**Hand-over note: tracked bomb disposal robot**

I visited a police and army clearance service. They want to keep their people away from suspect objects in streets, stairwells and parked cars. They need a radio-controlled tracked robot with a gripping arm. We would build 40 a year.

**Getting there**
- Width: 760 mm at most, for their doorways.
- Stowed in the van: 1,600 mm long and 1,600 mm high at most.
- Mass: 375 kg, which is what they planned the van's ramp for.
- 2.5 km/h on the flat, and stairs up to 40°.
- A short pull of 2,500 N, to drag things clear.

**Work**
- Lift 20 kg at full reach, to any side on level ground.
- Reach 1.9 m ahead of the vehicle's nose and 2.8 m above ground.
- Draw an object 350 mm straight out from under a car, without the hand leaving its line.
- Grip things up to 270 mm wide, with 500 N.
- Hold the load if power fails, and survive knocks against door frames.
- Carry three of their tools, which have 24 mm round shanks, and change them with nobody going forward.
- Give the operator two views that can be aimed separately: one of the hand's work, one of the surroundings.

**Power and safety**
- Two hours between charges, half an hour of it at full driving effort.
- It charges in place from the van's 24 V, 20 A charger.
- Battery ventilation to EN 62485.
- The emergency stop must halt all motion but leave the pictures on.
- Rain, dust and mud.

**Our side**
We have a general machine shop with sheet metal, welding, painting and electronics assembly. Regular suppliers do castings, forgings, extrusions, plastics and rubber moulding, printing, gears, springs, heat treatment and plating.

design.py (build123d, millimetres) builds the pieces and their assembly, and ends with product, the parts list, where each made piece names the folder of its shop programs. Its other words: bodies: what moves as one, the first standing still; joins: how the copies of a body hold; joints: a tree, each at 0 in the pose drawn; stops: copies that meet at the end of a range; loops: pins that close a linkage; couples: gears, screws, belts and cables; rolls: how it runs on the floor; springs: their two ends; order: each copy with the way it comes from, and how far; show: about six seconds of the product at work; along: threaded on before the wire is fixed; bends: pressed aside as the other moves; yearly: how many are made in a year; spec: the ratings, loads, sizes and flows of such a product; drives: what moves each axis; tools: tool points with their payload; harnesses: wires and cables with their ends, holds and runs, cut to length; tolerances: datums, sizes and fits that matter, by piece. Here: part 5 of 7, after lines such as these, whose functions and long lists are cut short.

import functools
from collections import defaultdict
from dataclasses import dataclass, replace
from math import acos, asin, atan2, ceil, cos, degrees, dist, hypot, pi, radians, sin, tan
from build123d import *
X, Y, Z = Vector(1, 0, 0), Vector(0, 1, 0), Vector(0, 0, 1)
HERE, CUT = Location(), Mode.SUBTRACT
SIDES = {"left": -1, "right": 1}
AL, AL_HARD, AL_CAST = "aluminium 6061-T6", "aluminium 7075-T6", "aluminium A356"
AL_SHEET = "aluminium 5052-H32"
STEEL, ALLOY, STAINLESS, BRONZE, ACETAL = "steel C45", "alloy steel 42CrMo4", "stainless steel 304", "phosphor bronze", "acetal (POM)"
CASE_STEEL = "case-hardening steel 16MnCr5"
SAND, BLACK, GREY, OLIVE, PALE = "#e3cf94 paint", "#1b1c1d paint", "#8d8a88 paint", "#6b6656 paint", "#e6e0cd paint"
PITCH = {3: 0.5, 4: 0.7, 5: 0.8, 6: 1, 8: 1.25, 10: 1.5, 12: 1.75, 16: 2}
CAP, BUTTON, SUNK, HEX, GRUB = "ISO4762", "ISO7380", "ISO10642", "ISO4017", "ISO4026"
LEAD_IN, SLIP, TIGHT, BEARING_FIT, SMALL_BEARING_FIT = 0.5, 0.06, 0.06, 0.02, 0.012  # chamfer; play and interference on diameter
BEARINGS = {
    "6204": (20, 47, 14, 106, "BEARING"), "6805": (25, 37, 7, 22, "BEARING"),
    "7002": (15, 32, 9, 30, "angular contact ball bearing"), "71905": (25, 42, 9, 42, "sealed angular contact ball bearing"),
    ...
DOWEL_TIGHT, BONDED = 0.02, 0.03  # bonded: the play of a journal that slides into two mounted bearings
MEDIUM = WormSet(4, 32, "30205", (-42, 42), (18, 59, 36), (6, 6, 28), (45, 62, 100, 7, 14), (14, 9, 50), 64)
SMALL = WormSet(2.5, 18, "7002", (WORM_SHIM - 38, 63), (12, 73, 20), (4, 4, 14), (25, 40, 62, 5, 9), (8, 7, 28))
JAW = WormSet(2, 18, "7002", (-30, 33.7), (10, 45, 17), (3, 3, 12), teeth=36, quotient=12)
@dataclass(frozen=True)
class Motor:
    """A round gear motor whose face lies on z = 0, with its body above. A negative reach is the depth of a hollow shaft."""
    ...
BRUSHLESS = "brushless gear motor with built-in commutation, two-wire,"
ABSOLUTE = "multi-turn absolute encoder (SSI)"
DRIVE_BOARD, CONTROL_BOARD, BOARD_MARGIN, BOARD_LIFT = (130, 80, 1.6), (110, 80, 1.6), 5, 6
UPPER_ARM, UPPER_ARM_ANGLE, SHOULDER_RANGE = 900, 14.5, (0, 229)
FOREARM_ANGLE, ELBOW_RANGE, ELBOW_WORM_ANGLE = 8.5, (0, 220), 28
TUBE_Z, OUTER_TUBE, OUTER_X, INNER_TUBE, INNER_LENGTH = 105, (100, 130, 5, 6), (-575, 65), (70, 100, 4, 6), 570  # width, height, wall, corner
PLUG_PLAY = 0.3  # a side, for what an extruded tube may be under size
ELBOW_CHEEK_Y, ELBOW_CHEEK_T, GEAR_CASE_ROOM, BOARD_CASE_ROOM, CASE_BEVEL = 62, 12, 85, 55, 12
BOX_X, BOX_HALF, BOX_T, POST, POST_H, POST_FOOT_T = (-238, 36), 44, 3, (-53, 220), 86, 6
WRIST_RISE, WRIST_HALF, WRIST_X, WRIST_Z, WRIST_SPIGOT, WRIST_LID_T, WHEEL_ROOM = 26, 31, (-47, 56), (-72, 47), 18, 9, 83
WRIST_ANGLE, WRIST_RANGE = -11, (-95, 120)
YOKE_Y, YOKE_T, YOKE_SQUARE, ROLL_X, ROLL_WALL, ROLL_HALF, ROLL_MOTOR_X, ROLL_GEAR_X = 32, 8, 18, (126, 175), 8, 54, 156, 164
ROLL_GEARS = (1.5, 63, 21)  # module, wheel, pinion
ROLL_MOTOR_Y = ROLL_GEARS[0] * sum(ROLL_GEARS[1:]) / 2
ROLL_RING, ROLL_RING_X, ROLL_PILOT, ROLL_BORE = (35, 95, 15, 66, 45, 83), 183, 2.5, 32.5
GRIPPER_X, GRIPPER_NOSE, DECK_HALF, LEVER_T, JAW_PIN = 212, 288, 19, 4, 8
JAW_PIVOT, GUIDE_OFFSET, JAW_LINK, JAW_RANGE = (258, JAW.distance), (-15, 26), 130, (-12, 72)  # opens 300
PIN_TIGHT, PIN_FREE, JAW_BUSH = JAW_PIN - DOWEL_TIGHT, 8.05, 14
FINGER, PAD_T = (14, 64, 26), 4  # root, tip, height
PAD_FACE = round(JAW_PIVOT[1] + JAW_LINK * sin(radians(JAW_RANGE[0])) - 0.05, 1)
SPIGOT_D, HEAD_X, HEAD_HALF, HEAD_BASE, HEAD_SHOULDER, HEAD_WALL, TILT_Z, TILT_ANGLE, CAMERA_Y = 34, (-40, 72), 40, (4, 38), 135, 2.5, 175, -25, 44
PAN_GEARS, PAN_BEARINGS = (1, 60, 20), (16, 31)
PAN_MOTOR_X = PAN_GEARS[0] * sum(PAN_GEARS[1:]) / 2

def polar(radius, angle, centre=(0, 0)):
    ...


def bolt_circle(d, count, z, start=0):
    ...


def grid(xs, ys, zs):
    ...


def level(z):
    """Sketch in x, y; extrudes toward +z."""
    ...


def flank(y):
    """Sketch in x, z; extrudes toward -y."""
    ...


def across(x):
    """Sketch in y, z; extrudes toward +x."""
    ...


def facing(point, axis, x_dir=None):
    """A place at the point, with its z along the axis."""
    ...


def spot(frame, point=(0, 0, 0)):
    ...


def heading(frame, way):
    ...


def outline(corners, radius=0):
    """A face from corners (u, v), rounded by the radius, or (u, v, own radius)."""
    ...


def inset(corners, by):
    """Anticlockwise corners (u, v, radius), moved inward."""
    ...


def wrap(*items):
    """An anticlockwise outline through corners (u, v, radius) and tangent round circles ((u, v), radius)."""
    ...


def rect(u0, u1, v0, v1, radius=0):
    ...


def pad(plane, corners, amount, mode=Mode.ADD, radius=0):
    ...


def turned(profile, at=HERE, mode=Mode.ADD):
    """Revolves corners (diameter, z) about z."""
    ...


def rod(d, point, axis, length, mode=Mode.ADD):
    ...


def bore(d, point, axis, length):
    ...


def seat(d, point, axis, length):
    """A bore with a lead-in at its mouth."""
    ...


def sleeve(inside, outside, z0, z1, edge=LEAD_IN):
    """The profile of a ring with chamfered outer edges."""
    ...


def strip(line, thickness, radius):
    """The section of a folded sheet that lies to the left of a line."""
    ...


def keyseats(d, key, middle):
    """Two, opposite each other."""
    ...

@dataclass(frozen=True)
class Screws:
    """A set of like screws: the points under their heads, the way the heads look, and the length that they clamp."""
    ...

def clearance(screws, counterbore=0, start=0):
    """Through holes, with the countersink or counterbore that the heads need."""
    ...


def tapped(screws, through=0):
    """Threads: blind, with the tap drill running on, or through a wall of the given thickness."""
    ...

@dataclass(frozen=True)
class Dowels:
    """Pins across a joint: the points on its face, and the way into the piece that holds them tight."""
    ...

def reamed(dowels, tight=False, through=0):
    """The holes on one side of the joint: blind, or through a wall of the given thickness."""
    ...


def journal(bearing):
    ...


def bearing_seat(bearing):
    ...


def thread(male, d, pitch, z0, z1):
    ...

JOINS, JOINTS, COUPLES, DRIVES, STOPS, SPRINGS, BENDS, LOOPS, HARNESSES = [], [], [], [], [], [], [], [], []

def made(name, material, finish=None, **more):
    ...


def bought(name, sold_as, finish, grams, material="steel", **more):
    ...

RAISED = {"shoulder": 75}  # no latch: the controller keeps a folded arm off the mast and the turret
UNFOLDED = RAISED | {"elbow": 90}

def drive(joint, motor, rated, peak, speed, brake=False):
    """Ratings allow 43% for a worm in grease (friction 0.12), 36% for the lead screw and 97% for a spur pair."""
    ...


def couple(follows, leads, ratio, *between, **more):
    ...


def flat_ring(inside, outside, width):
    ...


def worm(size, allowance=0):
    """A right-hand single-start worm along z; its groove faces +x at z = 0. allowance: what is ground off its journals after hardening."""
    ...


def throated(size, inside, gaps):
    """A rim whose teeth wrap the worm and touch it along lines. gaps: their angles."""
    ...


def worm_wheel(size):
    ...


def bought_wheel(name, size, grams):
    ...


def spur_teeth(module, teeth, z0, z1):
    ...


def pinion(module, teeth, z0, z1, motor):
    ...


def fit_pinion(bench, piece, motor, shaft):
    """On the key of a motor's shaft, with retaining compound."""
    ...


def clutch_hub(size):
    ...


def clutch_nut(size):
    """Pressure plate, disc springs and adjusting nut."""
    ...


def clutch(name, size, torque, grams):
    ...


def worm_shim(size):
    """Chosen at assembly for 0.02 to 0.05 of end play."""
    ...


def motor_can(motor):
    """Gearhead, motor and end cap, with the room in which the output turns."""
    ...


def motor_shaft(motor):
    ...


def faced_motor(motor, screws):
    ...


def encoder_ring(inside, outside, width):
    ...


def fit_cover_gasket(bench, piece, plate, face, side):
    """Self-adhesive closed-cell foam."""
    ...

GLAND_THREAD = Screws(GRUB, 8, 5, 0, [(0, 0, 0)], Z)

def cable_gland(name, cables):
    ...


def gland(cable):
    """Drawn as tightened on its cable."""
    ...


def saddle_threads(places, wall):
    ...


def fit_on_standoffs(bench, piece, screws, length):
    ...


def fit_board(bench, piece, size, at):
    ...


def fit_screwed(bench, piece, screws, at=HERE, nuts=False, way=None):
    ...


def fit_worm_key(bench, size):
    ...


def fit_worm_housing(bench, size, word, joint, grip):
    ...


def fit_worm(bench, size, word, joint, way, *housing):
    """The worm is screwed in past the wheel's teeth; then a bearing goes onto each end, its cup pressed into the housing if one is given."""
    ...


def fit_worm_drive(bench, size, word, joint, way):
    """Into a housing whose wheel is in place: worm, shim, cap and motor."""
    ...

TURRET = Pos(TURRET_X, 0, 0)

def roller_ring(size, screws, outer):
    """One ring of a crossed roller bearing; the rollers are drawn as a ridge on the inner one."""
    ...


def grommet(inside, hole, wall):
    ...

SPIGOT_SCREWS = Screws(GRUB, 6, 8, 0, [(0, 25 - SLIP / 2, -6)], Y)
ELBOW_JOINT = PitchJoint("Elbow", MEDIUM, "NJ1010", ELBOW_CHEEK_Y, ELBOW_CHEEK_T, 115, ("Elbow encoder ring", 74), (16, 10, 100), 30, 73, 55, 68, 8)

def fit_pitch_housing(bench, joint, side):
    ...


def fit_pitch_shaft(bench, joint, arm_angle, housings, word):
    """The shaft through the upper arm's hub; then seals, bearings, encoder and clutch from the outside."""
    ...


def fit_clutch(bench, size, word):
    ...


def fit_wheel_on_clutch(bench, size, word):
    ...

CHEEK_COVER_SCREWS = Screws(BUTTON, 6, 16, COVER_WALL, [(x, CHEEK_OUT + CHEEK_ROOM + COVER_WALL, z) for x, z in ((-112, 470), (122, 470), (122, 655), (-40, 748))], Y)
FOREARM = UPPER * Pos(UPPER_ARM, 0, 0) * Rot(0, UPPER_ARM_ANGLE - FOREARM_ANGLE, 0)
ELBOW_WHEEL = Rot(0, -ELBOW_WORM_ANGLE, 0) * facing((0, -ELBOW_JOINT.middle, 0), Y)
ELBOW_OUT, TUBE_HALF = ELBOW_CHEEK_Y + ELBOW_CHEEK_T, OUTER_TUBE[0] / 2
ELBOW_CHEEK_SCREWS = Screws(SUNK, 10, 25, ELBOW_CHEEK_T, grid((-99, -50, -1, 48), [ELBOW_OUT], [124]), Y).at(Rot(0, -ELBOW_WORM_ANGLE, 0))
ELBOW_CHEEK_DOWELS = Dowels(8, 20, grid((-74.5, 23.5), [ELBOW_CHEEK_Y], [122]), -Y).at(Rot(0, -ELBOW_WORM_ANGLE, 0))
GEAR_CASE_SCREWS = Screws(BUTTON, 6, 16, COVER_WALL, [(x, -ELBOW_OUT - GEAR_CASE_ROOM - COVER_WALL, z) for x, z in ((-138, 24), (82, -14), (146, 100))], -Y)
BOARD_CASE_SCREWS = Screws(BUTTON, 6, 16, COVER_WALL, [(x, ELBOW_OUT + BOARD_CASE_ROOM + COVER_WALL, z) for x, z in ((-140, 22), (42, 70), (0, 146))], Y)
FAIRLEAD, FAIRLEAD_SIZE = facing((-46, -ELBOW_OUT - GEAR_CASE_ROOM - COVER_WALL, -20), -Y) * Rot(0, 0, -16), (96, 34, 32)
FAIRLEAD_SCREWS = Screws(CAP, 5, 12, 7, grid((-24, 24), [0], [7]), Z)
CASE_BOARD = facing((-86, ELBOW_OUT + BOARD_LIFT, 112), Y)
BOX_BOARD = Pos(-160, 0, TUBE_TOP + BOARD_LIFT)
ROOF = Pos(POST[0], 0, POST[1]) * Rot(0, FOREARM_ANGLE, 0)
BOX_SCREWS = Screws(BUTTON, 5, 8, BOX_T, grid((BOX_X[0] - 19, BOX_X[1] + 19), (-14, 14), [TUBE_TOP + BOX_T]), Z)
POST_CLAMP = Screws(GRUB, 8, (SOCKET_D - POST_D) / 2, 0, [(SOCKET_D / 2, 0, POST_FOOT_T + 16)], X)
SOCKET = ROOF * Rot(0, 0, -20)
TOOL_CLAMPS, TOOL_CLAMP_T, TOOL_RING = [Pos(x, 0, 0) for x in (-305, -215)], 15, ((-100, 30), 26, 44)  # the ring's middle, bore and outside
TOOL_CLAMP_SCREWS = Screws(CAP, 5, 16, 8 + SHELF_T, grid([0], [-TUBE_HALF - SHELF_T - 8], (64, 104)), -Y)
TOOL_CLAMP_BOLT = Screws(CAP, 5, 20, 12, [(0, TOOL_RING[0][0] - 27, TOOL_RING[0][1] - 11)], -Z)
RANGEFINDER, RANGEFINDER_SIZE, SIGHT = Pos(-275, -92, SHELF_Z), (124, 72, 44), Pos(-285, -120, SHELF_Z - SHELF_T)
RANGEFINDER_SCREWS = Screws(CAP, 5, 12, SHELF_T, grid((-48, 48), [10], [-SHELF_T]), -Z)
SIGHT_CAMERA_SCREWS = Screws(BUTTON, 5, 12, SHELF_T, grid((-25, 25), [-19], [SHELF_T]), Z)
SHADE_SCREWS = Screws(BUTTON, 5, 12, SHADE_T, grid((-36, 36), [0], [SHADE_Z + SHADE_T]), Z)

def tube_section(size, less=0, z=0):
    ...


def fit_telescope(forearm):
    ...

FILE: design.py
def fit_forearm(bench):
    forearm = bench.aside(FOREARM, "forearm")
    tube, pads, housings = forearm.put("Outer tube"), [], []
    for side in SIDES.values():  # TIG welded
        pads.append(forearm.put("Cheek pad", Pos(0, side * (TUBE_HALF + ELBOW_CHEEK_Y) / 2, 0), Y * side, weld=tube))
    for side, holder in zip(SIDES.values(), pads):
        forearm.dowels(ELBOW_CHEEK_DOWELS.sided(side), holder)
    fit_telescope(forearm)
    for piece, side in (("Gear cheek", -1), ("Board cheek", 1)):
        cheek = forearm.aside()
        fit_cover_gasket(cheek, piece + " gasket", cheek.put(piece), ELBOW_OUT, side)
        housings.append(fit_pitch_housing(cheek, ELBOW_JOINT, side))
        if side < 0:
            fit_worm_housing(cheek.on(ELBOW_WHEEL), MEDIUM, "Elbow", "elbow", ELBOW_CHEEK_T)
        forearm.fit(cheek, piece.lower(), Y * side)
        forearm.screw(ELBOW_CHEEK_SCREWS.sided(side))
    for at in (CASE_BOARD, BOX_BOARD):
        fit_board(forearm, "Drive board", DRIVE_BOARD, at)
    fit_on_standoffs(forearm, "Board case standoff", BOARD_CASE_SCREWS, BOARD_CASE_ROOM)
    forearm.put("Sight bracket", way=-Y)
    for at in TOOL_CLAMPS:
        fit_screwed(forearm, "Tool clamp", TOOL_CLAMP_SCREWS, at)
        forearm.screw(TOOL_CLAMP_BOLT.at(at))
    fit_screwed(forearm, "Sight camera", SIGHT_CAMERA_SCREWS, SIGHT, way=-Y)
    fit_screwed(forearm, "Rangefinder", RANGEFINDER_SCREWS, RANGEFINDER, way=Z)
    fit_screwed(forearm, "Sight shade", SHADE_SCREWS, RANGEFINDER)
    bench.fit(forearm, "forearm", Z, 140)
    elbow = bench.on(FOREARM, "forearm")
    fit_pitch_shaft(elbow, ELBOW_JOINT, UPPER_ARM_ANGLE - FOREARM_ANGLE, housings, "Elbow")
    wheel = fit_wheel_on_clutch(elbow.on(ELBOW_WHEEL, "upper arm"), MEDIUM, "Elbow")
    worm_copy, motor = fit_worm_drive(elbow.on(ELBOW_WHEEL), MEDIUM, "Elbow", "elbow", X)
    couple("elbow worm", "elbow", MEDIUM.teeth, worm_copy, wheel)
    fit_on_standoffs(elbow, "Gear case standoff", GEAR_CASE_SCREWS, GEAR_CASE_ROOM)
    elbow.joint("elbow", "upper arm", "forearm", axis=Y, travel=ELBOW_RANGE, after=RAISED)
    drive("elbow", motor, 700, 840, 10, True)


def fit_covers(bench):
    turret, forearm = bench.on(TURRET, "turret"), bench.on(FOREARM, "forearm")
    for word, side in SIDES.items():
        fit_screwed(turret, f"{word.title()} cheek cover", CHEEK_COVER_SCREWS.sided(side), way=[Y * side * 120])
    fit_screwed(forearm, "Gear case", GEAR_CASE_SCREWS, way=[Y * -140])
    fit_screwed(forearm, "Fairlead", FAIRLEAD_SCREWS, FAIRLEAD)
    fit_screwed(forearm, "Board case", BOARD_CASE_SCREWS, way=[Y * 140])
    box = forearm.aside()  # TIG welded
    roof = box.put("Box roof")
    for piece, side in (("Notched box side", -1), ("Box side", 1)):
        box.put(piece, Pos(0, side * (BOX_HALF + BOX_T / 2), 0), Y * side, weld=roof)
    box.put("Post socket", SOCKET, weld=box.put("Post foot", ROOF, weld=roof))
    post = box.on(SOCKET)
    post.put("Camera post", SOCKET.inverse() * ROOF * Pos(0, 0, POST_H))
    post.put("Clamp handle", facing(POST_CLAMP.points[0], X), X, 15)
    forearm.fit(box, "forearm box", Z, 80)
    forearm.screw(BOX_SCREWS)


# ---------------------------------------------------------------- wrist

WRIST = Pos(-INNER_LENGTH - WRIST_X[1], 0, WRIST_RISE)
WRIST_WHEEL = facing((0, 0, 0), -Y)
WRIST_BACK, WRIST_IN = WRIST_X[1] + WRIST_SPIGOT, WRIST_HALF - WRIST_LID_T - 2
WRIST_SCREWS = Screws(SUNK, 5, 12, INNER_TUBE[2], grid([WRIST_X[1] + 9], [INNER_TUBE[0] / 2], (-54, -22, 8)), Y)
WRIST_LID_SCREWS = Screws(SUNK, 4, 16, WRIST_LID_T, [(x, WRIST_HALF, z) for x, z in ((-36, 36), (40, 36), (46, -24), (-40, -26))], Y)
WRIST_MOTOR_SCREWS = Screws(CAP, 3, 12, 5, grid((-17, 17), (-17, 17), [5]), Z)
WRIST_MOTOR_AT = WRIST_WHEEL * SMALL.worm * Pos(0, 0, WRIST_BACK)
THRUST_T, HOSE_ARM_T = 4, 5
THRUST_SCREWS = Screws(SUNK, 4, 12, THRUST_T, grid([WRIST_X[0] - THRUST_T], (-15, 15), (-SMALL.distance - 15, 15 - SMALL.distance)), -X)
HOSE_ARM_SCREWS = Screws(BUTTON, 4, 12, HOSE_ARM_T, grid([44], (-18, 16), [WRIST_Z[0] - HOSE_ARM_T]), -Z)
HOSE_ARM_SADDLE, WRIST_LEAD_HOLE = Pos(32, 66, WRIST_Z[0]), (48.5, 8)
WRIST_GLAND, WRIST_POCKET_X = facing((WRIST_LEAD_HOLE[0], WRIST_HALF, WRIST_LEAD_HOLE[1]), Y), WRIST_LEAD_HOLE[0] - 5
PROBE = Screws(GRUB, 8, 6, 0, [(0, 4.2 - WRIST_IN, WRIST_Z[1])], Z)
WRIST_RING_RIM = (72, 80, 7.5)  # the encoder ring's: bore, outside, width
LACING_BAR, LACING_LENGTH, LACING_TIES = Dowels(6, 28, [(WRIST_BACK, 13, -23)], X), 200, (60, 125, 190)  # its hole is 16 deep
CLAMP_SCREW, PROBE_LEAD = Screws(SUNK, 3, 10, 4, [(0, 0, 4)], Z), (8, 0, 2)
PROBE_CLIP = facing((WRIST_X[1], 7, 41), X)
SHAFT_END_SCREW = Screws(SUNK, 6, 20, 6, [(0, YOKE_Y + YOKE_T + 6, 0)], Y)
WRIST_OUTLINE = [(WRIST_X[0], WRIST_Z[0]), (WRIST_X[1], WRIST_Z[0]), (WRIST_X[1], WRIST_Z[1]), (WRIST_X[0], WRIST_Z[1], 12)]


def wrist_bearing_seat(side):
    _, outside, width = BEARINGS["71905"][:3]
    seat(bearing_seat("71905"), (0, side * WRIST_IN, 0), Y * side, width)
    bore(outside - 6, (0, side * WRIST_IN, 0), Y * side, WRIST_HALF)


@made("Wrist housing", AL_HARD, "#77747a paint")
def make_wrist_housing():
    lid, (x, z) = WRIST_HALF - WRIST_LID_T, WRIST_LEAD_HOLE
    with BuildPart() as housing:
        pad(flank(lid), WRIST_OUTLINE, lid + WRIST_HALF)
        pad(across(WRIST_X[1]), [(y, z, 3) for y, z, _ in tube_section(INNER_TUBE, INNER_TUBE[2] + PLUG_PLAY, -WRIST_RISE)], WRIST_SPIGOT)
        seat(WHEEL_ROOM, (0, lid, 0), -Y, lid + WRIST_IN)
        wrist_bearing_seat(-1)
        seat(BEARINGS["7002"][1], (WRIST_BACK, 0, -SMALL.distance), -X, WRIST_BACK - WRIST_X[0])
        pad(across(WRIST_POCKET_X), rect(-8, 16, z - 6, z + 6, 5.5), WRIST_BACK, CUT)  # the motor's cable turns here from the lid's gland into the tube
        bore(10, (x, 8, z), Y, lid - 8)
        for screws in (WRIST_SCREWS, WRIST_SCREWS.sided(-1), WRIST_LID_SCREWS, WRIST_MOTOR_SCREWS.at(WRIST_MOTOR_AT), THRUST_SCREWS, HOSE_ARM_SCREWS, CLAMP_SCREW.at(PROBE_CLIP)):
            tapped(screws)
        tapped(PROBE, 7)
        reamed(LACING_BAR)
    return housing.part


@made("Wrist lid", AL_HARD, "#77747a paint")
def make_wrist_lid():
    with BuildPart() as lid:
        pad(flank(WRIST_HALF), WRIST_OUTLINE, WRIST_LID_T)
        rod(WHEEL_ROOM - SLIP, (0, WRIST_IN, 0), Y, 2)
        wrist_bearing_seat(1)
        tapped(GLAND_THREAD.at(WRIST_GLAND), WRIST_LID_T)
        clearance(WRIST_LID_SCREWS)
    return lid.part


@cable_gland("Wrist gland", "3.5 to 5")
def make_wrist_gland():
    return gland(4.7)


@made("Lacing bar", STAINLESS)
def make_lacing_bar():
    """The motor's cable is tied along its far side, away from the lead screw"""
    d, root = LACING_BAR.d - SLIP, -LACING_BAR.length / 2 - 2
    with BuildPart() as bar:
        turned([(0, root), (d - 1, root), (d, root + LEAD_IN), (d, 0), (LACING_BAR.d, 0), (LACING_BAR.d, LACING_LENGTH - 1), (LACING_BAR.d - 2, LACING_LENGTH), (0, LACING_LENGTH)])
    return bar.part


@bought("Lead clip", "nylon cable clamp for a 2.3 cable and a countersunk M3 screw", "black plastic", 0.5, "PA66")
def make_lead_clip():
    with BuildPart() as clip:
        pad(flank(4), rect(-4.5, PROBE_LEAD[0] + 2, 0, CLAMP_SCREW.grip, 1), 8)
        bore(2.3, (PROBE_LEAD[0], 4, PROBE_LEAD[2]), -Y, 8)
        clearance(CLAMP_SCREW)
    return clip.part


def wrist_spacer(allowance=0):
    """It bears on the inner ring alone, and is ground at assembly so that the lid preloads both bearings by 0.02"""
    return flat_ring(25.3, 30, WRIST_IN + SMALL.hub[0] + allowance)


@made("Wrist spacer", STAINLESS)
def make_wrist_spacer():
    return wrist_spacer()


@made("Thrust plate", STAINLESS)
def make_thrust_plate():
    with BuildPart() as plate:
        pad(across(WRIST_X[0] - THRUST_T), rect(-22, 22, -SMALL.distance - 22, 22 - SMALL.distance, 5), THRUST_T)
        bore(23, (WRIST_X[0], 0, -SMALL.distance), -X, 1)  # frees the inner ring
        clearance(THRUST_SCREWS)
    return plate.part


@made("Wrist worm", CASE_STEEL, "bright steel")
def make_wrist_worm():
    return worm(SMALL)


@bought("Wrist worm shim", "shim rings DIN 988 22 x 32, 0.1 to 1 as needed", "bright steel", 1.6)
def make_wrist_worm_shim():
    return worm_shim(SMALL)


@bought_wheel("Wrist worm wheel", SMALL, 440)
def make_wrist_worm_wheel():
    return worm_wheel(SMALL)


@clutch("Wrist clutch hub", SMALL, 180, 260)
def make_wrist_clutch_hub():
    return clutch_hub(SMALL)


@clutch("Wrist clutch nut", SMALL, 180, 105)
def make_wrist_clutch_nut():
    return clutch_nut(SMALL)


@bought("Wrist encoder ring", "absolute magnetic encoder ring 80, bore 25, track 7 wide", "stainless steel", 135)
def make_wrist_encoder_ring():
    (inside, outside, width), web = WRIST_RING_RIM, WRIST_IN - SMALL.hub[1]
    with BuildPart() as ring:  # its rim overhangs the clutch's flange, and runs centred under the probe
        add(encoder_ring(25 + SLIP, outside, web))
        turned(rect(inside, outside, web, width))
    return ring.part


@bought("Wrist probe", "magnetic encoder probe M8, 5 V, PWM output, with socket", "stainless steel", 7, threads=thread(True, 8, PITCH[8], 0, -PROBE.length))
def make_wrist_probe():
    with BuildPart() as probe:
        with BuildSketch():
            RegularPolygon(6, 6, major_radius=False)
        extrude(amount=8)
        rod(PROBE.d, (0, 0, 0), -Z, PROBE.length)
    return probe.part


@made("Wrist shaft", ALLOY, "bright steel")
def make_wrist_shaft():
    half, end = YOKE_SQUARE / 2 - SLIP, YOKE_Y + YOKE_T - 0.2
    with BuildPart() as shaft:
        turned(sleeve(0, journal("71905"), -YOKE_Y, YOKE_Y))
        pad(level(-end), rect(-half, half, -half, half, 3.5), 2 * end)
        keyseats(*SMALL.hub_keys)
        for side in SIDES.values():
            tapped(SHAFT_END_SCREW.sided(side).at(WRIST_WHEEL.inverse()))
    return shaft.part


@made("Shaft end washer", STAINLESS)
def make_shaft_end_washer():
    with BuildPart() as washer:
        rod(30, (0, 0, 0), -Z, SHAFT_END_SCREW.grip)
        clearance(replace(SHAFT_END_SCREW, points=[(0, 0, 0)], axis=Z))
    return washer.part


@made("Hose arm", STAINLESS, BLACK)
def make_hose_arm():
    with BuildPart() as arm:
        pad(level(WRIST_Z[0] - HOSE_ARM_SCREWS.grip), [(35, -26), (53, -26), (53, 78), (22, 78), (22, 56), (42, 46), (42, 28), (35, 22)], HOSE_ARM_SCREWS.grip, radius=4)
        saddle_threads([HOSE_ARM_SADDLE], HOSE_ARM_SCREWS.grip)
        clearance(HOSE_ARM_SCREWS)
    return arm.part


WRIST_MOTOR = Motor(40, 180, 12, -21, SMALL.key)
WRIST_MOTOR_NAME = "planetary gear motor 24 V 150 W, 66 to 1, 100 rpm, 11.6 N m, hollow shaft 12, with spring-applied brake, encoder and socket"


@bought("Wrist motor", WRIST_MOTOR_NAME, "black paint", 1150)
def make_wrist_motor():
    with BuildPart() as motor:
        pad(level(0), rect(-21, 21, -21, 21, 3), WRIST_MOTOR_SCREWS.grip)
        turned(rect(26, 32 - SLIP, -2, 0))
        motor_can(WRIST_MOTOR)
        clearance(WRIST_MOTOR_SCREWS)
    return motor.part


@bought("Wrist motor shaft", WRIST_MOTOR_NAME, "bright steel", 42)
def make_wrist_motor_shaft():
    return motor_shaft(WRIST_MOTOR)


# ---------------------------------------------------------------- roll unit

HAND = Rot(0, WRIST_ANGLE, 0) * Rot(0, 0, 180)


def on_roll_axis(x, way=X, y=0):
    return facing((x, y, 0), way, Y)


ROLL_EARS, ROLL_EAR_R = [(47, 35), (-55, 18), (-55, -18), (47, -35)], 7  # round the four screws
ROLL_RIM = [((ROLL_MOTOR_Y, 0), 26), *[(p, ROLL_EAR_R) for p in ROLL_EARS]]
ROLL_BARREL = ((0, 0), ROLL_HALF)
ROLL_OUTLINE = wrap(*ROLL_RIM[:2], ROLL_BARREL, *ROLL_RIM[2:4], ROLL_BARREL, ROLL_RIM[4])
ROLL_PLATE_OUTLINE = wrap(*ROLL_RIM[:2], (25, ROLL_HALF, 3), (-25, ROLL_HALF, 3), *ROLL_RIM[2:4], ROLL_BARREL, ROLL_RIM[4])  # with a flat for the camera
YOKE_SCREWS = Screws(CAP, 5, 20, ROLL_WALL, grid([ROLL_X[0] + ROLL_WALL], [YOKE_Y + YOKE_T / 2], (-26, 26)), X)
YOKE_SADDLE, HAND_GLAND = facing((45, -YOKE_Y - YOKE_T, 0), -Y), facing((ROLL_X[0], 0, 44), -X)
ROLL_PLATE_SCREWS = Screws(CAP, 5, 20, ROLL_RING_X + ROLL_PILOT - ROLL_X[1], [(ROLL_RING_X + ROLL_PILOT, *p) for p in ROLL_EARS], X)
ROLL_PLATE_DOWELS = Dowels(5, 16, grid([ROLL_X[1]], [57], (-27, 27)), -X)  # they set the gears' centres
ROLL_RING_SCREWS = Screws(CAP, 4, 18, 10.5, bolt_circle(ROLL_RING[5], 8, 10.5), Z)
ROLL_GEAR_SCREWS = Screws(CAP, 4, 25, ROLL_RING_X - ROLL_GEAR_X, bolt_circle(ROLL_RING[4], 8, ROLL_GEAR_X - ROLL_RING_X, 22.5), -Z)
FLANGE_SCREWS = Screws(CAP, 4, 14, 6, bolt_circle(ROLL_RING[4], 8, ROLL_RING[2] + 6, 22.5), Z)
ROLL_MOTOR_SCREWS = Screws(SUNK, 4, 12, 6, [(*polar(16, a), -6) for a in (-100, 0, 100)], -Z)
SLIP_RING_SCREWS = Screws(SUNK, 3, 14, ROLL_WALL, grid([0], (-31, 31), [-ROLL_WALL]), -Z)
GRIPPER_CAMERA = Pos(ROLL_X[1] + 4, 0, ROLL_HALF)  # it looks over the gripper at the fingers
GRIPPER_CAMERA_SCREWS = Screws(CAP, 4, 12, 5, grid([0], (-17, 17), [5]), Z)


@made("Yoke plate", AL_HARD, BLACK)
def make_yoke_plate():
    half = YOKE_SQUARE / 2
    with BuildPart() as plate:
        pad(flank(YOKE_T / 2), wrap(((0, 0), 24), (ROLL_X[0], -36), (ROLL_X[0], 36)), YOKE_T)
        pad(flank(YOKE_T / 2), rect(-half, half, -half, half, 3.5), YOKE_T, CUT)
        tapped(YOKE_SCREWS.at(Pos(0, -YOKE_Y - YOKE_T / 2, 0)))
        saddle_threads([Pos(0, YOKE_Y + YOKE_T / 2, 0) * YOKE_SADDLE], YOKE_T)
    return plate.part


@made("Roll housing", AL, BLACK)
def make_roll_housing():
    back, front = ROLL_X
    with BuildPart() as housing:
        pad(across(back), ROLL_OUTLINE, front - back)
        bore(101, (front, 0, 0), -X, front - back - ROLL_WALL)
        bore(48, (back, 0, 0), X, ROLL_WALL)
        tapped(GLAND_THREAD.at(HAND_GLAND), ROLL_WALL)
        bore(43, (front, ROLL_MOTOR_Y, 0), -X, front - ROLL_MOTOR_X - ROLL_MOTOR_SCREWS.grip)
        bore(42.4, (back, ROLL_MOTOR_Y, 0), X, ROLL_MOTOR_X - back)
        bore(14, (back, ROLL_MOTOR_Y, 0), X, front - back)
        for screws in (YOKE_SCREWS, YOKE_SCREWS.sided(-1), ROLL_MOTOR_SCREWS.at(on_roll_axis(ROLL_MOTOR_X, -X, ROLL_MOTOR_Y)), SLIP_RING_SCREWS.at(on_roll_axis(back + ROLL_WALL))):
            clearance(screws)
        tapped(ROLL_PLATE_SCREWS)
        reamed(ROLL_PLATE_DOWELS, tight=True)
    return housing.part


@cable_gland("Hand gland", "2.5 to 3.5")
def make_hand_gland():
    return gland(3.4)


@made("Roll plate", AL, BLACK)
def make_roll_plate():
    thick = ROLL_PLATE_SCREWS.grip
    with BuildPart() as plate:
        pad(across(ROLL_X[1]), ROLL_PLATE_OUTLINE, thick)
        bore(70, (ROLL_X[1], 0, 0), X, thick)
        seat(ROLL_RING[1], (ROLL_X[1] + thick, 0, 0), -X, ROLL_PILOT)
        clearance(ROLL_PLATE_SCREWS)
        reamed(ROLL_PLATE_DOWELS, through=thick)
        tapped(ROLL_RING_SCREWS.at(on_roll_axis(ROLL_RING_X)), thick)
        tapped(GRIPPER_CAMERA_SCREWS.at(GRIPPER_CAMERA))
    return plate.part


@bought("Gripper camera", "sealed miniature colour camera 12 V, 24 wide, with LED lamp and lead", "#3c3d42 paint", 70, "aluminium")
def make_gripper_camera():
    with BuildPart() as camera:
        pad(flank(12), [(-20, 0.5), (28, 0.5), (28, 17, 3), (-20, 23, 5)], 24)
        pad(level(0), rect(-4, 6, -23, 23, 4), GRIPPER_CAMERA_SCREWS.grip)
        turned([(0, 0), (15, 0), (15, 4), (12, 4), (11, 2), (0, 2)], facing((28, 0, 9), X))
        clearance(GRIPPER_CAMERA_SCREWS)
    return camera.part


ROLL_RING_NAME = "sealed, bolted crossed roller bearing 35 x 95 x 15, static 22.3 kN"


@bought("Roll outer ring", ROLL_RING_NAME, "ground steel", 371, "bearing steel")
def make_roll_outer_ring():
    return roller_ring(ROLL_RING, ROLL_RING_SCREWS, True)


@bought("Roll inner ring", ROLL_RING_NAME, "ground steel", 249, "bearing steel", threads=FLANGE_SCREWS.threads(ROLL_RING[2]))
def make_roll_inner_ring():
    return roller_ring(ROLL_RING, FLANGE_SCREWS, False)


@made("Roll gear", STEEL, "bright steel")
def make_roll_gear():
    back = ROLL_GEAR_X - ROLL_RING_X
    with BuildPart() as gear:
        spur_teeth(*ROLL_GEARS[:2], back, back + 10)
        rod(56, (0, 0, back), Z, -back)
        rod(ROLL_RING[0] - 0.03, (0, 0, 0), Z, ROLL_PILOT)
        bore(ROLL_BORE, (0, 0, back), Z, ROLL_PILOT - back)
        clearance(ROLL_GEAR_SCREWS)
    return gear.part


@made("Roll pinion", ALLOY, "bright steel")
def make_roll_pinion():
    return pinion(ROLL_GEARS[0], ROLL_GEARS[2], 0, 11.5, ROLL_MOTOR)


ROLL_MOTOR = Motor(42, 134, 12, 18, (4, 4, 10))
ROLL_MOTOR_NAME = f"{BRUSHLESS} 24 V 80 W, 100 to 1, 30 rpm, 17 N m, with brake, slip clutch and, on its output, {ABSOLUTE}"


@bought("Roll motor", ROLL_MOTOR_NAME, "black paint", 1100, threads=ROLL_MOTOR_SCREWS.threads())
def make_roll_motor():
    with BuildPart() as motor:
        add(faced_motor(ROLL_MOTOR, ROLL_MOTOR_SCREWS))
        rod(32, (0, 0, ROLL_MOTOR.length), Z, 30)  # brake
    return motor.part


@bought("Roll motor shaft", ROLL_MOTOR_NAME, "bright steel", 40)
def make_roll_motor_shaft():
    return motor_shaft(ROLL_MOTOR)


SLIP_RING_NAME = "sealed flat through-bore slip ring, IP65, bore 32, six ways of 5 A, with socket and rotor leads"

@bought("Slip ring stator", SLIP_RING_NAME, "black plastic", 40, "plastic", threads=SLIP_RING_SCREWS.threads())
def make_slip_ring_stator():
    with BuildPart() as stator:
        turned([(48, 0), (72, 0), (72, 12), (52, 12), (52, 9), (55, 9), (55, 2), (48, 2)])
        tapped(SLIP_RING_SCREWS)
    return stator.part


@bought("Slip ring rotor", SLIP_RING_NAME, "black plastic", 25, "plastic")
def make_slip_ring_rotor():
    with BuildPart() as rotor:
        turned([(32, 2.1), (54.8, 2.1), (54.8, 8.9), (51.8, 8.9), (51.8, 12), (32, 12)])
    return rotor.part


# ---------------------------------------------------------------- gripper

JAW_WHEEL = Pos(JAW_PIVOT[0], -JAW_PIVOT[1], 0) * Rot(0, 0, 180)
GRIPPER_SCREWS = Screws(CAP, 6, 20, 10, [(GRIPPER_X + 10, *polar(40, a)) for a in (60, 120, 240, 300)], X)
GRIPPER_DOWELS = Dowels(5, 16, grid([GRIPPER_X], [0], (-35, 35)), -X)
JAW_MOTOR_SCREWS = Screws(CAP, 3, 8, 3, grid([0], (-20, 20), [3]), Z)
NOSE_SCREWS = Screws(CAP, 4, 25, 14, grid([GRIPPER_NOSE + 14], (-15, 15), (-14, 14)), X)
GUIDE_PIVOT = (JAW_PIVOT[0] + GUIDE_OFFSET[0], JAW_PIVOT[1] + GUIDE_OFFSET[1])
LINK_HALF, JAW_WEB = JAW.face / 2, JAW.face - 2 * LEVER_T
SECTOR_PIN, SECTOR_ENDS, SECTOR_PHASE = 23, (-195, -35), {"left": -180 / JAW.teeth, "right": 0}
SECTOR_GAPS = range(SECTOR_ENDS[0] + 360 // JAW.teeth, SECTOR_ENDS[1], 360 // JAW.teeth)


@made("Gripper flange", AL_HARD, BLACK)
def make_gripper_flange():
    back, front, pilot = ROLL_RING[2], GRIPPER_X - ROLL_RING_X, ROLL_RING[0] - 0.03
    with BuildPart() as flange:
        turned([(ROLL_BORE, back - ROLL_PILOT), (pilot, back - ROLL_PILOT), (pilot, back), (58, back), (58, back + 2), (92, back + 2), (94, back + 3), (94, front - 1),
                (92, front), (56, front), (55, front - 0.5), (55, back + 6), (ROLL_BORE, back + 6)])
        clearance(FLANGE_SCREWS)
        tapped(GRIPPER_SCREWS.at(on_roll_axis(ROLL_RING_X).inverse()), front - back - 2)
        reamed(GRIPPER_DOWELS.at(on_roll_axis(ROLL_RING_X).inverse()), True, front - back - 2)
    return flange.part


@made("Gripper body", AL_HARD, BLACK)
def make_gripper_body():
    wall, slot = GRIPPER_X + GRIPPER_SCREWS.grip, LINK_HALF + 0.2
    half = [(GRIPPER_X, 30), (wall, 30, 10.5), (GUIDE_PIVOT[0] - 9, 86, 10), (GUIDE_PIVOT[0] + 11, 86, 10), (GRIPPER_NOSE, 24, 6)]
    with BuildPart() as body:
        pad(level(-DECK_HALF), [(c[0], -c[1], *c[2:]) for c in half] + half[::-1], 2 * DECK_HALF)
        pad(across(wall), rect(-90, 90, -slot, slot), GRIPPER_NOSE - wall, CUT)
        pad(across(GRIPPER_X), rect(-30, 30, -42, 42), GRIPPER_SCREWS.grip)
        bore(30, (wall, 0, 0), X, GRIPPER_NOSE - wall)
        bore(18, (GRIPPER_X, 0, 0), X, GRIPPER_SCREWS.grip)
        for side in SIDES.values():
            for x, y in (JAW_PIVOT, GUIDE_PIVOT):
                seat(PIN_TIGHT, (x, side * y, DECK_HALF), -Z, 2 * DECK_HALF)
        clearance(GRIPPER_SCREWS)
        reamed(GRIPPER_DOWELS, through=GRIPPER_SCREWS.grip)
        tapped(JAW_MOTOR_SCREWS.at(on_roll_axis(GRIPPER_X, -X)))
        tapped(NOSE_SCREWS)
    return body.part


@made("Jaw worm", CASE_STEEL, "bright steel")
def make_jaw_worm():
    return worm(JAW)


@bought("Worm bush", "flanged sintered bronze bush 14 x 18 x 12", "bronze", 11, "bronze")
def make_worm_bush():
    with BuildPart() as bush:
        turned([(14, 0), (17, 0), (18, 0.5), (18, 10), (24, 10), (24, 11.9), (14, 11.9)])
    return bush.part


@made("Gripper nose", AL_HARD, BLACK)
def make_gripper_nose():
    with BuildPart() as plate:  # its bearing takes the worm's thrust when the jaws grip
        pad(across(GRIPPER_NOSE), rect(-20, 20, -DECK_HALF, DECK_HALF, 5), NOSE_SCREWS.grip)
        seat(BEARINGS[JAW.bearing][1], (GRIPPER_NOSE, 0, 0), X, BEARINGS[JAW.bearing][2])
        bore(27, (GRIPPER_NOSE, 0, 0), X, BEARINGS[JAW.bearing][2] + 1)
        clearance(NOSE_SCREWS)
    return plate.part


def jaw_sector(phase, gaps=SECTOR_GAPS):
    """The two sectors differ by half a tooth, as they meet opposite sides of one worm. They fill the body's slot, and the levers are let into their faces."""
    first, last = (phase + end for end in SECTOR_ENDS)
    fan = [polar(r, angle) for r, angle in ((30, first), (60, first), (60, (first + last) / 2), (60, last), (30, last))]
    with BuildPart() as sector:
        add(throated(JAW, PIN_FREE, [phase + angle for angle in gaps]))
        pad(level(-LINK_HALF), wrap(((0, 0), 11), (*fan[0], 6), *fan[1:4], (*fan[4], 3.5), ((SECTOR_PIN, 0), 9)), JAW.face, Mode.INTERSECT)
        for z in (JAW_WEB / 2, -LINK_HALF):
            pad(level(z), rect(-11.5, 60, -11.5, 60, 11.5), LEVER_T, CUT)
        bore(PIN_TIGHT, (SECTOR_PIN, 0, -LINK_HALF), Z, JAW.face)
    return sector.part


@made("Left sector", BRONZE, "bronze")
def make_left_sector():
    return jaw_sector(SECTOR_PHASE["left"])


@made("Right sector", BRONZE, "bronze")
def make_right_sector():
    return jaw_sector(SECTOR_PHASE["right"])


def sector_wiper(x0, x1, reach):
    """Greased felt on a sector's rim. Four of them and the sectors close the worm's room, which is packed with grease"""
    with BuildPart() as felt:
        pad(level(-LINK_HALF), rect(x0, x1, 12, reach), JAW.face)
        bore(JAW.outside - 0.6, (*JAW_PIVOT, -LINK_HALF), Z, JAW.face)
    return felt.part


@made("Rear wiper", "felt", "dark grey felt")
def make_rear_wiper():
    return sector_wiper(GRIPPER_X + GRIPPER_SCREWS.grip, JAW_PIVOT[0] - 16, 30)


@made("Front wiper", "felt", "dark grey felt")
def make_front_wiper():
    return sector_wiper(JAW_PIVOT[0] + 16, GRIPPER_NOSE, 20)


@made("Jaw lever", STAINLESS, "#2c2d2e paint")
def make_jaw_lever():
    with BuildPart() as lever:
        pad(level(0), rect(-11, JAW_LINK + 11, -11, 11, 11), LEVER_T)
        for x, d in ((0, PIN_FREE), (SECTOR_PIN, PIN_TIGHT), (JAW_LINK, PIN_TIGHT)):
            bore(d, (x, 0, 0), Z, LEVER_T)
    return lever.part


@made("Guide link", AL_HARD, BLACK)
def make_guide_link():
    with BuildPart() as link:
        pad(level(-LINK_HALF), rect(-9, JAW_LINK + 9, -9, 9, 9), 2 * LINK_HALF)
        pad(flank(10), rect(JAW_LINK - 27, JAW_LINK + 20, -JAW_WEB / 2, JAW_WEB / 2, 3.5), 20, CUT)
        seat(PIN_FREE, (0, 0, LINK_HALF), -Z, 2 * LINK_HALF)
        seat(PIN_TIGHT, (JAW_LINK, 0, LINK_HALF), -Z, 2 * LINK_HALF)
    return link.part


@made("Finger", AL_HARD, "#2c2d2e paint")
def make_finger():
    (root, tip, height), face, thick = FINGER, PAD_T - PAD_FACE, JAW_WEB - 0.2
    with BuildPart() as finger:
        pad(level(-height / 2), wrap((GUIDE_OFFSET, 9), ((0, 0), 10), (root - 2, face), (tip, face), (tip, face + 9, 3), (root + 6, 8, 12)), height)
        for z in (thick / 2, -height / 2):
            pad(level(z), rect(-40, root, -40, 40), (height - thick) / 2, CUT)
        for x, y in ((0, 0), GUIDE_OFFSET):
            bore(PIN_FREE, (x, y, -thick / 2), Z, thick)
    return finger.part


@made("Finger pad", "rubber NBR", "black rubber")
def make_finger_pad():
    with BuildPart() as rubber:
        pad(flank(PAD_T - PAD_FACE), rect(*FINGER[:2], -FINGER[2] / 2, FINGER[2] / 2, 2), PAD_T)
    return rubber.part


JAW_MOTOR = Motor(32, 122, 10, -18, JAW.key)
JAW_MOTOR_NAME = f"sealed {BRUSHLESS} 24 V 50 W, high-torque planetary, 30 rpm, 10.5 N m, hollow shaft 10, with two-way load lock, socket and {ABSOLUTE}"


@bought("Jaw motor", JAW_MOTOR_NAME, "black paint", 560)
def make_jaw_motor():
    with BuildPart() as motor:
        rod(48, (0, 0, 0), Z, JAW_MOTOR_SCREWS.grip)
        motor_can(JAW_MOTOR)
        rod(JAW_MOTOR.d, (0, 0, JAW_MOTOR.length / 2), Z, 0.4 * JAW_MOTOR.length)
        clearance(JAW_MOTOR_SCREWS)
    return motor.part


@bought("Jaw motor shaft", JAW_MOTOR_NAME, "bright steel", 30)
def make_jaw_motor_shaft():
    return motor_shaft(JAW_MOTOR)


def fit_wrist(bench):
    wrist = bench.aside()
    housing, wheel = wrist.put("Wrist housing"), wrist.on(WRIST_WHEEL, "hand")
    keyed = wrist.on(Rot(0, WRIST_ANGLE, 0) * WRIST_WHEEL, "hand")
    group = keyed.aside()
    shaft = group.put("Wrist shaft")
    fit_clutch(group, SMALL, "Wrist")
    group.put("Wrist encoder ring", facing((0, 0, WRIST_IN), -Z), glue=shaft)  # retaining compound
    group.bearing("71905", Pos(0, 0, WRIST_IN), Z, ["hand", shaft], ["inner tube", housing])
    keyed.fit(group, "wrist shaft", -Z, 80)
    gear = fit_wheel_on_clutch(wheel, SMALL, "Wrist")
    worm_copy = fit_worm(wrist.on(WRIST_WHEEL), SMALL, "Wrist", "wrist", X)
    wrist.put("Wrist worm shim", facing((WRIST_X[0], 0, -SMALL.distance), X), -X, 20)
    fit_screwed(wrist, "Thrust plate", THRUST_SCREWS)
    motor = wrist.motor("Wrist motor", "wrist worm", WRIST_MOTOR_AT)
    wrist.screw(WRIST_MOTOR_SCREWS.at(WRIST_MOTOR_AT))
    wrist.put("Lacing bar", facing(LACING_BAR.points[0], X), X, 30, glue=housing)  # retaining compound
    fit_screwed(wrist, "Lead clip", CLAMP_SCREW, PROBE_CLIP)
    couple("wrist worm", "wrist tilt", SMALL.teeth, worm_copy, gear)
    wheel.put("Wrist spacer", Pos(0, 0, -WRIST_IN), -Z)
    ring = wheel.bearing("71905", Pos(0, 0, 2 - WRIST_HALF), -Z, ["hand", shaft], ["inner tube"])[1]
    wrist.put("Wrist lid", way=Y, press=ring)
    wrist.screw(WRIST_LID_SCREWS)
    wrist.put("Wrist gland", WRIST_GLAND, Y, 20)
    wrist.put("Wrist probe", Pos(*PROBE.points[0]))
    fit_screwed(wrist, "Hose arm", HOSE_ARM_SCREWS)
    bench.fit(wrist, "wrist", -X, 160)  # spigot and lid are bedded in sealant
    for side in SIDES.values():
        bench.screw(WRIST_SCREWS.sided(side))
    bench.joint("wrist tilt", "inner tube", "hand", axis=Y, travel=[end - WRIST_ANGLE for end in WRIST_RANGE], after=UNFOLDED)
    drive("wrist tilt", motor, 150, 180, 20, True)


def fit_roll_unit(hand):
    for side in SIDES.values():
        screws = SHAFT_END_SCREW.sided(side)
        hand.put("Yoke plate", Pos(0, side * (YOKE_Y + YOKE_T / 2), 0), Y * side)
        hand.put("Shaft end washer", facing(screws.points[0], screws.axis), Y * side)
        hand.screw(screws)
    group, face, ring = hand.aside(), on_roll_axis(ROLL_MOTOR_X, -X, ROLL_MOTOR_Y), on_roll_axis(ROLL_RING_X)
    group.dowels(ROLL_PLATE_DOWELS, group.put("Roll housing"))
    group.put("Hand gland", HAND_GLAND, -X, 20)
    motor = group.motor("Roll motor", "roll pinion", face)
    group.screw(ROLL_MOTOR_SCREWS.at(face))
    driver = fit_pinion(group.on(face, "roll pinion"), "Roll pinion", ROLL_MOTOR, motor[1])
    slip = group.on(on_roll_axis(ROLL_X[0] + ROLL_WALL))
    rotor = slip.step([slip.copy("Slip ring stator"), slip.copy("Slip ring rotor", body="gripper")])[1]
    slip.screw(SLIP_RING_SCREWS)
    hand.fit(group, "roll housing", X, 130)
    for side in SIDES.values():
        hand.screw(YOKE_SCREWS.sided(side))
    group = hand.aside()
    group.put("Roll plate")
    fixed, turning = group.on(ring), group.on(ring, "gripper")
    fixed.step([fixed.copy("Roll outer ring"), turning.copy("Roll inner ring")])
    fixed.screw(ROLL_RING_SCREWS)
    gear = fit_screwed(turning, "Roll gear", ROLL_GEAR_SCREWS)
    group.on(body="gripper").dowels(GRIPPER_DOWELS, fit_screwed(turning, "Gripper flange", FLANGE_SCREWS))
    hand.fit(group, "roll bearing", X, 40)
    hand.screw(ROLL_PLATE_SCREWS)
    fit_screwed(hand, "Gripper camera", GRIPPER_CAMERA_SCREWS, GRIPPER_CAMERA)
    hand.joint("wrist roll", "hand", "gripper", (ROLL_RING_X, 0, 0), X)
    hand.joint("roll pinion", "hand", "roll pinion", (ROLL_MOTOR_X, ROLL_MOTOR_Y, 0), X)
    couple("roll pinion", "wrist roll", -ROLL_GEARS[1] / ROLL_GEARS[2], driver, gear)
    drive("wrist roll", motor, 49, 60, 60, True)
    return rotor


def fit_gripper(hand, slip_ring):
    gripper, face = hand.aside(body="gripper"), on_roll_axis(GRIPPER_X, -X)
    body = gripper.put("Gripper body")
    gripper.put("Worm bush", on_roll_axis(GRIPPER_X), X, 90, press=body)
    motor = gripper.motor("Jaw motor", "jaw worm", face * Rot(0, 0, 180))
    gripper.screw(JAW_MOTOR_SCREWS.at(face))
    JOINS.append([slip_ring, motor[0], "press"])  # a hand push fit, on the rubber rings in the rotor's bore
    group = gripper.aside(JAW_WHEEL, "jaw worm")
    worm_copy = group.put("Jaw worm", JAW.worm)
    fit_worm_key(group, JAW)
    gripper.fit(group, "jaw worm", X, 110)
    gripper.bearing(JAW.bearing, on_roll_axis(GRIPPER_NOSE), X, ["jaw worm", worm_copy], ["gripper"])
    nose = fit_screwed(gripper, "Gripper nose", NOSE_SCREWS)
    gripper.joint("jaw worm", "gripper", "jaw worm", (JAW_PIVOT[0], 0, 0), X)
    for word, turn, joint in (("left", 0, "jaws"), ("right", 180, "right jaw")):
        jaw, lever, guide, finger = gripper.on(Rot(turn, 0, 0) * Pos(*JAW_PIVOT)), f"{word} lever", f"{word} guide link", f"{word} finger"
        tip, guide_tip = (JAW_LINK, 0, 0), (JAW_LINK + GUIDE_OFFSET[0], GUIDE_OFFSET[1], 0)
        for piece, wall in (("Rear wiper", body), ("Front wiper", nose)):
            gripper.on(Rot(turn, 0, 0)).put(piece, way=Y, travel=90, glue=wall)
        group = jaw.aside(body=lever)
        sector = group.put(f"{word.title()} sector")
        plates = [group.put("Jaw lever", Pos(0, 0, z), way, glue=sector) for z, way in ((JAW_WEB / 2, Z), (-LINK_HALF, -Z))]
        group.dowel(JAW_PIN, 18, (SECTOR_PIN, 0), press=[sector] + plates)
        jaw.fit(group, lever, Y, 90)
        link = jaw.put("Guide link", Pos(*GUIDE_OFFSET), Y, body=guide)
        for point in ((0, 0), GUIDE_OFFSET):
            jaw.dowel(JAW_PIN, 36, point, press=body)
        group = jaw.aside(Pos(*tip), finger)
        bone = group.put("Finger")
        group.put("Finger pad", way=-Y, glue=bone)
        jaw.fit(group, finger, X, 80)
        jaw.dowel(JAW_PIN, 18, tip, body=lever, press=plates)
        jaw.dowel(JAW_PIN, 18, guide_tip, body=guide, press=link)
        jaw.joint(joint, "gripper", lever, travel=JAW_RANGE)
        jaw.joint(guide, "gripper", guide, (*GUIDE_OFFSET, 0))
        jaw.joint(finger, lever, finger, tip)
        LOOPS.append({"between": [guide, finger], "at": spot(jaw.frame, guide_tip), "axis": heading(jaw.frame, Z)})
        if turn:
            couple(joint, "jaw worm", -1 / JAW.teeth, sector, worm_copy)
        else:
            couple("jaw worm", joint, -JAW.teeth, worm_copy, sector)
    hand.fit(gripper, "gripper", X, 100)
    hand.on(body="gripper").screw(GRIPPER_SCREWS)
    drive("jaws", motor, 78, 90, 5)


# ---------------------------------------------------------------- pan-tilt heads

HEAD_OUTLINE = [(HEAD_X[0], -HEAD_HALF, HEAD_HALF), (HEAD_X[1], -HEAD_HALF, 12), (HEAD_X[1], HEAD_HALF, 12), (HEAD_X[0], HEAD_HALF, HEAD_HALF)]
HEAD_SCREWS = Screws(CAP, 4, 45, HEAD_BASE[1] - 2, grid((32, 62), (-30, 30), [2]), -Z)
PAN_MOTOR_AT = Pos(PAN_MOTOR_X, 0, PAN_BEARINGS[0] + 4)
PAN_MOTOR_SCREWS = Screws(SUNK, 3, 8, 4, grid([0], (-11, 11), [-4]), -Z)
TILT_POST_SCREWS = Screws(SUNK, 4, 30, HEAD_BASE[1] - PAN_BEARINGS[0], grid([-26], (-5.5, 5.5), [PAN_BEARINGS[0]]), -Z)
TILT_MOTOR_SCREWS = Screws(SUNK, 4, 20, 12, grid([-32], [0], (TILT_Z - 34, TILT_Z - 16)), -X)
TILT = Pos(0, 0, TILT_Z) * Rot(0, TILT_ANGLE, 0)
TILT_HUB_SCREWS = Screws(CAP, 3, 10, 4, grid((-16, 16), [0], [CAMERA_Y - 4]), -Z)
TILT_SET_SCREW = Screws(GRUB, 4, 6, 0, [(9.2, 0, 28)], X)
INSERT = (5.6, 8)
HEAD_CABLE_HOLES = grid([50], (-20, 20), [HEAD_SHOULDER])


@made("Pan spindle", STEEL, "blackened steel")
def make_pan_spindle():
    d, top = BEARINGS["6805"][0] - BONDED, HEAD_BASE[1]
    with BuildPart() as spindle:
        turned([(20, -22), (SPIGOT_D - 2, -22), (SPIGOT_D - SLIP, -21), (SPIGOT_D - SLIP, 0), (40, 0), (40, 10), (28.5, 10), (28.5, PAN_BEARINGS[0]), (d, PAN_BEARINGS[0]),
                (d, top), (23.9, top), (23.9, top + 1.3), (d, top + 1.3), (d, top + 3), (24, top + 3.5), (20, top + 3.5), (18, top + 2.5), (18, -21)])
        spur_teeth(*PAN_GEARS[:2], 6, 14)
        bore(18, (0, 0, 6), Z, 8)
    return spindle.part


@bought("Circlip 25", "external circlip DIN 471 25 x 1.2", "blackened steel", 2, "spring steel")
def make_circlip_25():
    with BuildPart() as clip:
        turned(rect(23.9, 28.6, 0, 1.2))
        pad(level(0), rect(0, 15, -1.5, 1.5), 1.2, CUT)
    return clip.part


@made("Pan pinion", BRONZE)
def make_pan_pinion():
    return pinion(PAN_GEARS[0], PAN_GEARS[2], 0, 9, PAN_MOTOR)


@made("Head base", AL, BLACK)
def make_head_base():
    (low, top), (_, outside, width), roof = HEAD_BASE, BEARINGS["6805"][:3], PAN_BEARINGS[0]
    with BuildPart() as base:
        pad(level(low), HEAD_OUTLINE, top - low)
        pad(level(low), wrap(((0, 0), 34), ((PAN_MOTOR_X, 0), 16)), roof - low, CUT)
        seat(bearing_seat("6805"), (0, 0, roof), Z, width)
        seat(bearing_seat("6805"), (0, 0, top), -Z, width)
        bore(outside - 4, (0, 0, low), Z, top)
        bore(29, PAN_MOTOR_AT.position, Z, top)
        bore(8, (PAN_MOTOR_X, 0, low), Z, top)
        for screws in (HEAD_SCREWS, PAN_MOTOR_SCREWS.at(PAN_MOTOR_AT), TILT_POST_SCREWS):
            clearance(screws)
    return base.part


@made("Head floor", AL_SHEET, BLACK)
def make_head_floor():
    with BuildPart() as floor:
        pad(level(2), HEAD_OUTLINE, HEAD_BASE[0] - 2)
        bore(41, (0, 0, 0), Z, HEAD_BASE[0])
        clearance(HEAD_SCREWS)
    return floor.part


@made("Tilt post", AL, "aluminium")
def make_tilt_post():
    with BuildPart() as post:
        pad(level(HEAD_BASE[1]), rect(-32, -20, -10, 10), TILT_Z - 8 - HEAD_BASE[1])
        tapped(TILT_POST_SCREWS)
        clearance(TILT_MOTOR_SCREWS)
    return post.part


@made("Head hood", "PA12", "#1b1c1d plastic")
def make_head_hood():
    rim = HEAD_BASE[1]
    with BuildPart() as hood:
        for wall, mode in ((0, Mode.ADD), (HEAD_WALL, CUT)):
            loft([level(z) * outline(inset(HEAD_OUTLINE, by)) for z, by in ((rim, wall), (HEAD_SHOULDER - 5 - wall / 2, wall), (HEAD_SHOULDER - wall, 5 + wall / 2))], ruled=True, mode=mode)
            pad(flank(19.5 - wall), [(wall - 35.5, rim + 60), (26 - wall, rim + 60), (26 - wall, TILT_Z + 26 - wall, 22 - wall), (wall - 35.5, TILT_Z + 26 - wall, 22 - wall)],
                39 - 2 * wall, mode)
        pad(flank(HEAD_HALF - 4), rect(-4.5, 4.5, HEAD_SHOULDER - 20, TILT_Z + 4.5, 4.5), 2 * HEAD_HALF - 8, CUT)  # the hood passes over the tilt shaft
        for x, y, _ in HEAD_SCREWS.points:
            pad(level(rim), rect(x - 6, x + 6, *sorted((y * 0.8, y * 1.26)), 3), 16)
            bore(INSERT[0], (x, y, rim), Z, INSERT[1] + 3)
        pad(flank(HEAD_HALF - 12), [(HEAD_X[1], 52), (HEAD_X[1] + 2, 55), (HEAD_X[1] + 2, 58), (HEAD_X[1], 60)], 2 * HEAD_HALF - 24)  # rib
        for p in HEAD_CABLE_HOLES:
            bore(6, p, -Z, HEAD_WALL)
    return hood.part


@made("Slot seal", "rubber EPDM", "black rubber")
def make_slot_seal():
    with BuildPart() as seal:  # bonded over the hood's slot; its lip runs on the tilt shaft
        pad(across(-8), strip([(19.5, TILT_Z + 10), (19.5, HEAD_SHOULDER), (HEAD_HALF - 5, HEAD_SHOULDER), (HEAD_HALF - 1, HEAD_SHOULDER - 4)], 1, 1), 16)
        bore(8, (0, 19.5, TILT_Z), Y, 1)
    return seal.part


@bought("Threaded insert", "heat-set brass insert M4 x 8", "brass", 1, "brass", threads=thread(False, 4, PITCH[4], 0, INSERT[1]))
def make_threaded_insert():
    with BuildPart() as insert:
        turned(sleeve(HEAD_SCREWS.d, INSERT[0], 0, INSERT[1], 0.3))
    return insert.part


@bought("Lead grommet", "gripping grommet for a 6 mm hole in a 2.5 mm wall, leads of 2 to 3", "black rubber", 0.3, "rubber")
def make_lead_grommet():
    return grommet(2.3, 6, HEAD_WALL)


@made("Tilt hub", AL, "aluminium")
def make_tilt_hub():
    with BuildPart() as hub:
        turned([(9, 21), (21, 21), (22, 21.5), (22, CAMERA_Y - 4), (42, CAMERA_Y - 4), (42, CAMERA_Y), (8.03, CAMERA_Y), (8.03, 21.5)])
        clearance(TILT_HUB_SCREWS)
        tapped(TILT_SET_SCREW.at(Pos(2, 0, 0)), 9)
    return hub.part


PAN_MOTOR = Motor(28, 78, 6, 14.5, (2, 2, 8))
PAN_MOTOR_NAME = f"planetary gear motor 28 mm, 24 V, 20 rpm, 1.2 N m, {ABSOLUTE}"
TILT_MOTOR_NAME = f"self-locking worm gear motor 24 V 7 rpm, 3.5 N m, 58 x 40, two 8 mm shafts, {ABSOLUTE}"


@bought("Pan motor", PAN_MOTOR_NAME, "zinc steel", 190, threads=PAN_MOTOR_SCREWS.threads())
def make_pan_motor():
    return faced_motor(PAN_MOTOR, PAN_MOTOR_SCREWS)


@bought("Pan motor shaft", PAN_MOTOR_NAME, "bright steel", 16)
def make_pan_motor_shaft():
    return motor_shaft(PAN_MOTOR)


@bought("Tilt motor", TILT_MOTOR_NAME, "zinc steel", 340, threads=TILT_MOTOR_SCREWS.threads())
def make_tilt_motor():
    with BuildPart() as motor:
        pad(flank(15), [(-20, TILT_Z - 40), (20, TILT_Z - 40), (20, TILT_Z + 18, 10), (-20, TILT_Z + 18, 10)], 30)
        rod(29, (0, 0, TILT_Z - 40), -Z, 57)
        turned([(0, -15), (8.1, -15), (8.1, -6), (20.1, -6), (20.1, 6), (8.1, 6), (8.1, 15), (0, 15)], facing((0, 0, TILT_Z), Y), CUT)
        tapped(TILT_MOTOR_SCREWS)
    return motor.part


@bought("Tilt motor shaft", TILT_MOTOR_NAME, "bright steel", 45)
def make_tilt_motor_shaft():
    with BuildPart() as shaft:
        turned([(0, -34), (8, -34), (8, -5.95), (20, -5.95), (20, 5.95), (8, 5.95), (8, 34), (0, 34)], TILT * facing((0, 0, 0), Y))
        for y in (34, -22):
            pad(Plane(TILT * flank(y).location), rect(3.2, 5, -4, 4), 12, CUT)  # flats
    return shaft.part


def on_tilt_shaft(side):
    return facing((0, 0, 0), Y * side)


@bought("Zoom camera", "sealed zoom camera 12 V with sun shield and M5 socket", "black paint", 420, "aluminium", threads=TILT_HUB_SCREWS.at(on_tilt_shaft(-1)).threads())
def make_zoom_camera():
    with BuildPart() as camera:
        pad(across(-66), rect(-CAMERA_Y - 50, -CAMERA_Y, -25, 25, 6), 102)
        pad(across(-86), [(-CAMERA_Y - 50, 12), (-CAMERA_Y, 12), (-CAMERA_Y, 25, 6), (-CAMERA_Y - 50, 25, 6)], 20)
        pad(across(-86), rect(-CAMERA_Y - 48, -CAMERA_Y - 2, 0, 23, 4), 20, CUT)
        turned([(0, 0), (40, 0), (40, 8), (35, 8), (33, 3), (0, 4)], facing((-66, -CAMERA_Y - 25, 0), -X))
        tapped(TILT_HUB_SCREWS.at(on_tilt_shaft(-1)))
    return camera.part


@bought("Head lamp", "sealed LED spot lamp 12 V 6 W, with M5 socket", "black paint", 210, "aluminium", threads=TILT_HUB_SCREWS.at(on_tilt_shaft(1)).threads())
def make_head_lamp():
    with BuildPart() as lamp:
        turned([(0, -32), (46, -32), (48, -36), (54, -36), (54, -24), (48, -22), (48, 32, 12), (0, 32)], facing((0, CAMERA_Y + 29, 0), X))
        pad(flank(CAMERA_Y + 14), rect(-21, 21, -8, 8, 3), 14)
        tapped(TILT_HUB_SCREWS.at(on_tilt_shaft(1)))
    return lamp.part


def fit_head(bench, word):
    carrier, pan, tilt, rotor = bench.body, f"{word} pan", f"{word} tilt", f"{word} pan pinion"
    head = bench.aside(body=pan)
    base = head.put("Head base")
    rings = [head.bearing("6805", Pos(0, 0, z), way, [carrier], [pan, base])[0] for z, way in zip(PAN_BEARINGS, (-Z, Z))]
    fit_screwed(head, "Tilt post", TILT_POST_SCREWS, way=Z)
    pan_motor = head.motor("Pan motor", rotor, PAN_MOTOR_AT, turn=180 / PAN_GEARS[2])
    head.screw(PAN_MOTOR_SCREWS.at(PAN_MOTOR_AT))
    driver = fit_pinion(head.on(PAN_MOTOR_AT * Rot(0, 0, 180 / PAN_GEARS[2]), rotor), "Pan pinion", PAN_MOTOR, pan_motor[1])
    spindle = head.put("Pan spindle", way=-Z, body=carrier, glue=rings)  # retaining compound
    head.put("Circlip 25", Pos(0, 0, HEAD_BASE[1] + 0.05), travel=20, body=carrier, snap=spindle)
    tilt_motor = head.motor("Tilt motor", tilt, travel=100)
    head.screw(TILT_MOTOR_SCREWS)
    group = head.aside()
    hood = group.put("Head hood")
    group.step([group.copy("Threaded insert", Pos(x, y, HEAD_BASE[1]), press=hood) for x, y, _ in HEAD_SCREWS.points], -Z, 12)  # knurled and melted in
    group.step([group.copy("Lead grommet", Pos(*p), snap=hood) for p in HEAD_CABLE_HOLES], Z, 12)
    head.fit(group, f"{word} hood", Z, 170)
    fit_screwed(head, "Head floor", HEAD_SCREWS)
    for piece, side in (("Zoom camera", -1), ("Head lamp", 1)):
        head.put("Slot seal", Rot(0, 0, 90 - 90 * side), Y * side, 30, glue=hood)
        group = head.aside(TILT, tilt)
        group.put(piece)
        fit_screwed(group, "Tilt hub", TILT_HUB_SCREWS, on_tilt_shaft(side))
        head.fit(group, f"{word} {piece.lower()}", Y * side, 40)
        head.on(TILT * on_tilt_shaft(side), tilt).screw(TILT_SET_SCREW)
    bench.fit(head, f"{word} head", Z, 40)
    for side in SIDES.values():
        bench.screw(SPIGOT_SCREWS.sided(side))
    bench.joint(pan, carrier, pan, (0, 0, PAN_BEARINGS[1]), Z, (-180, 180))
    bench.joint(rotor, pan, rotor, PAN_MOTOR_AT.position)
    bench.joint(tilt, pan, tilt, (0, 0, TILT_Z), Y, (-90 - TILT_ANGLE, 90 - TILT_ANGLE))
    couple(rotor, pan, PAN_GEARS[1] / PAN_GEARS[2], driver, spindle)
    drive(pan, pan_motor, 3, 5, 40)
    drive(tilt, tilt_motor, 3, 5, 40)
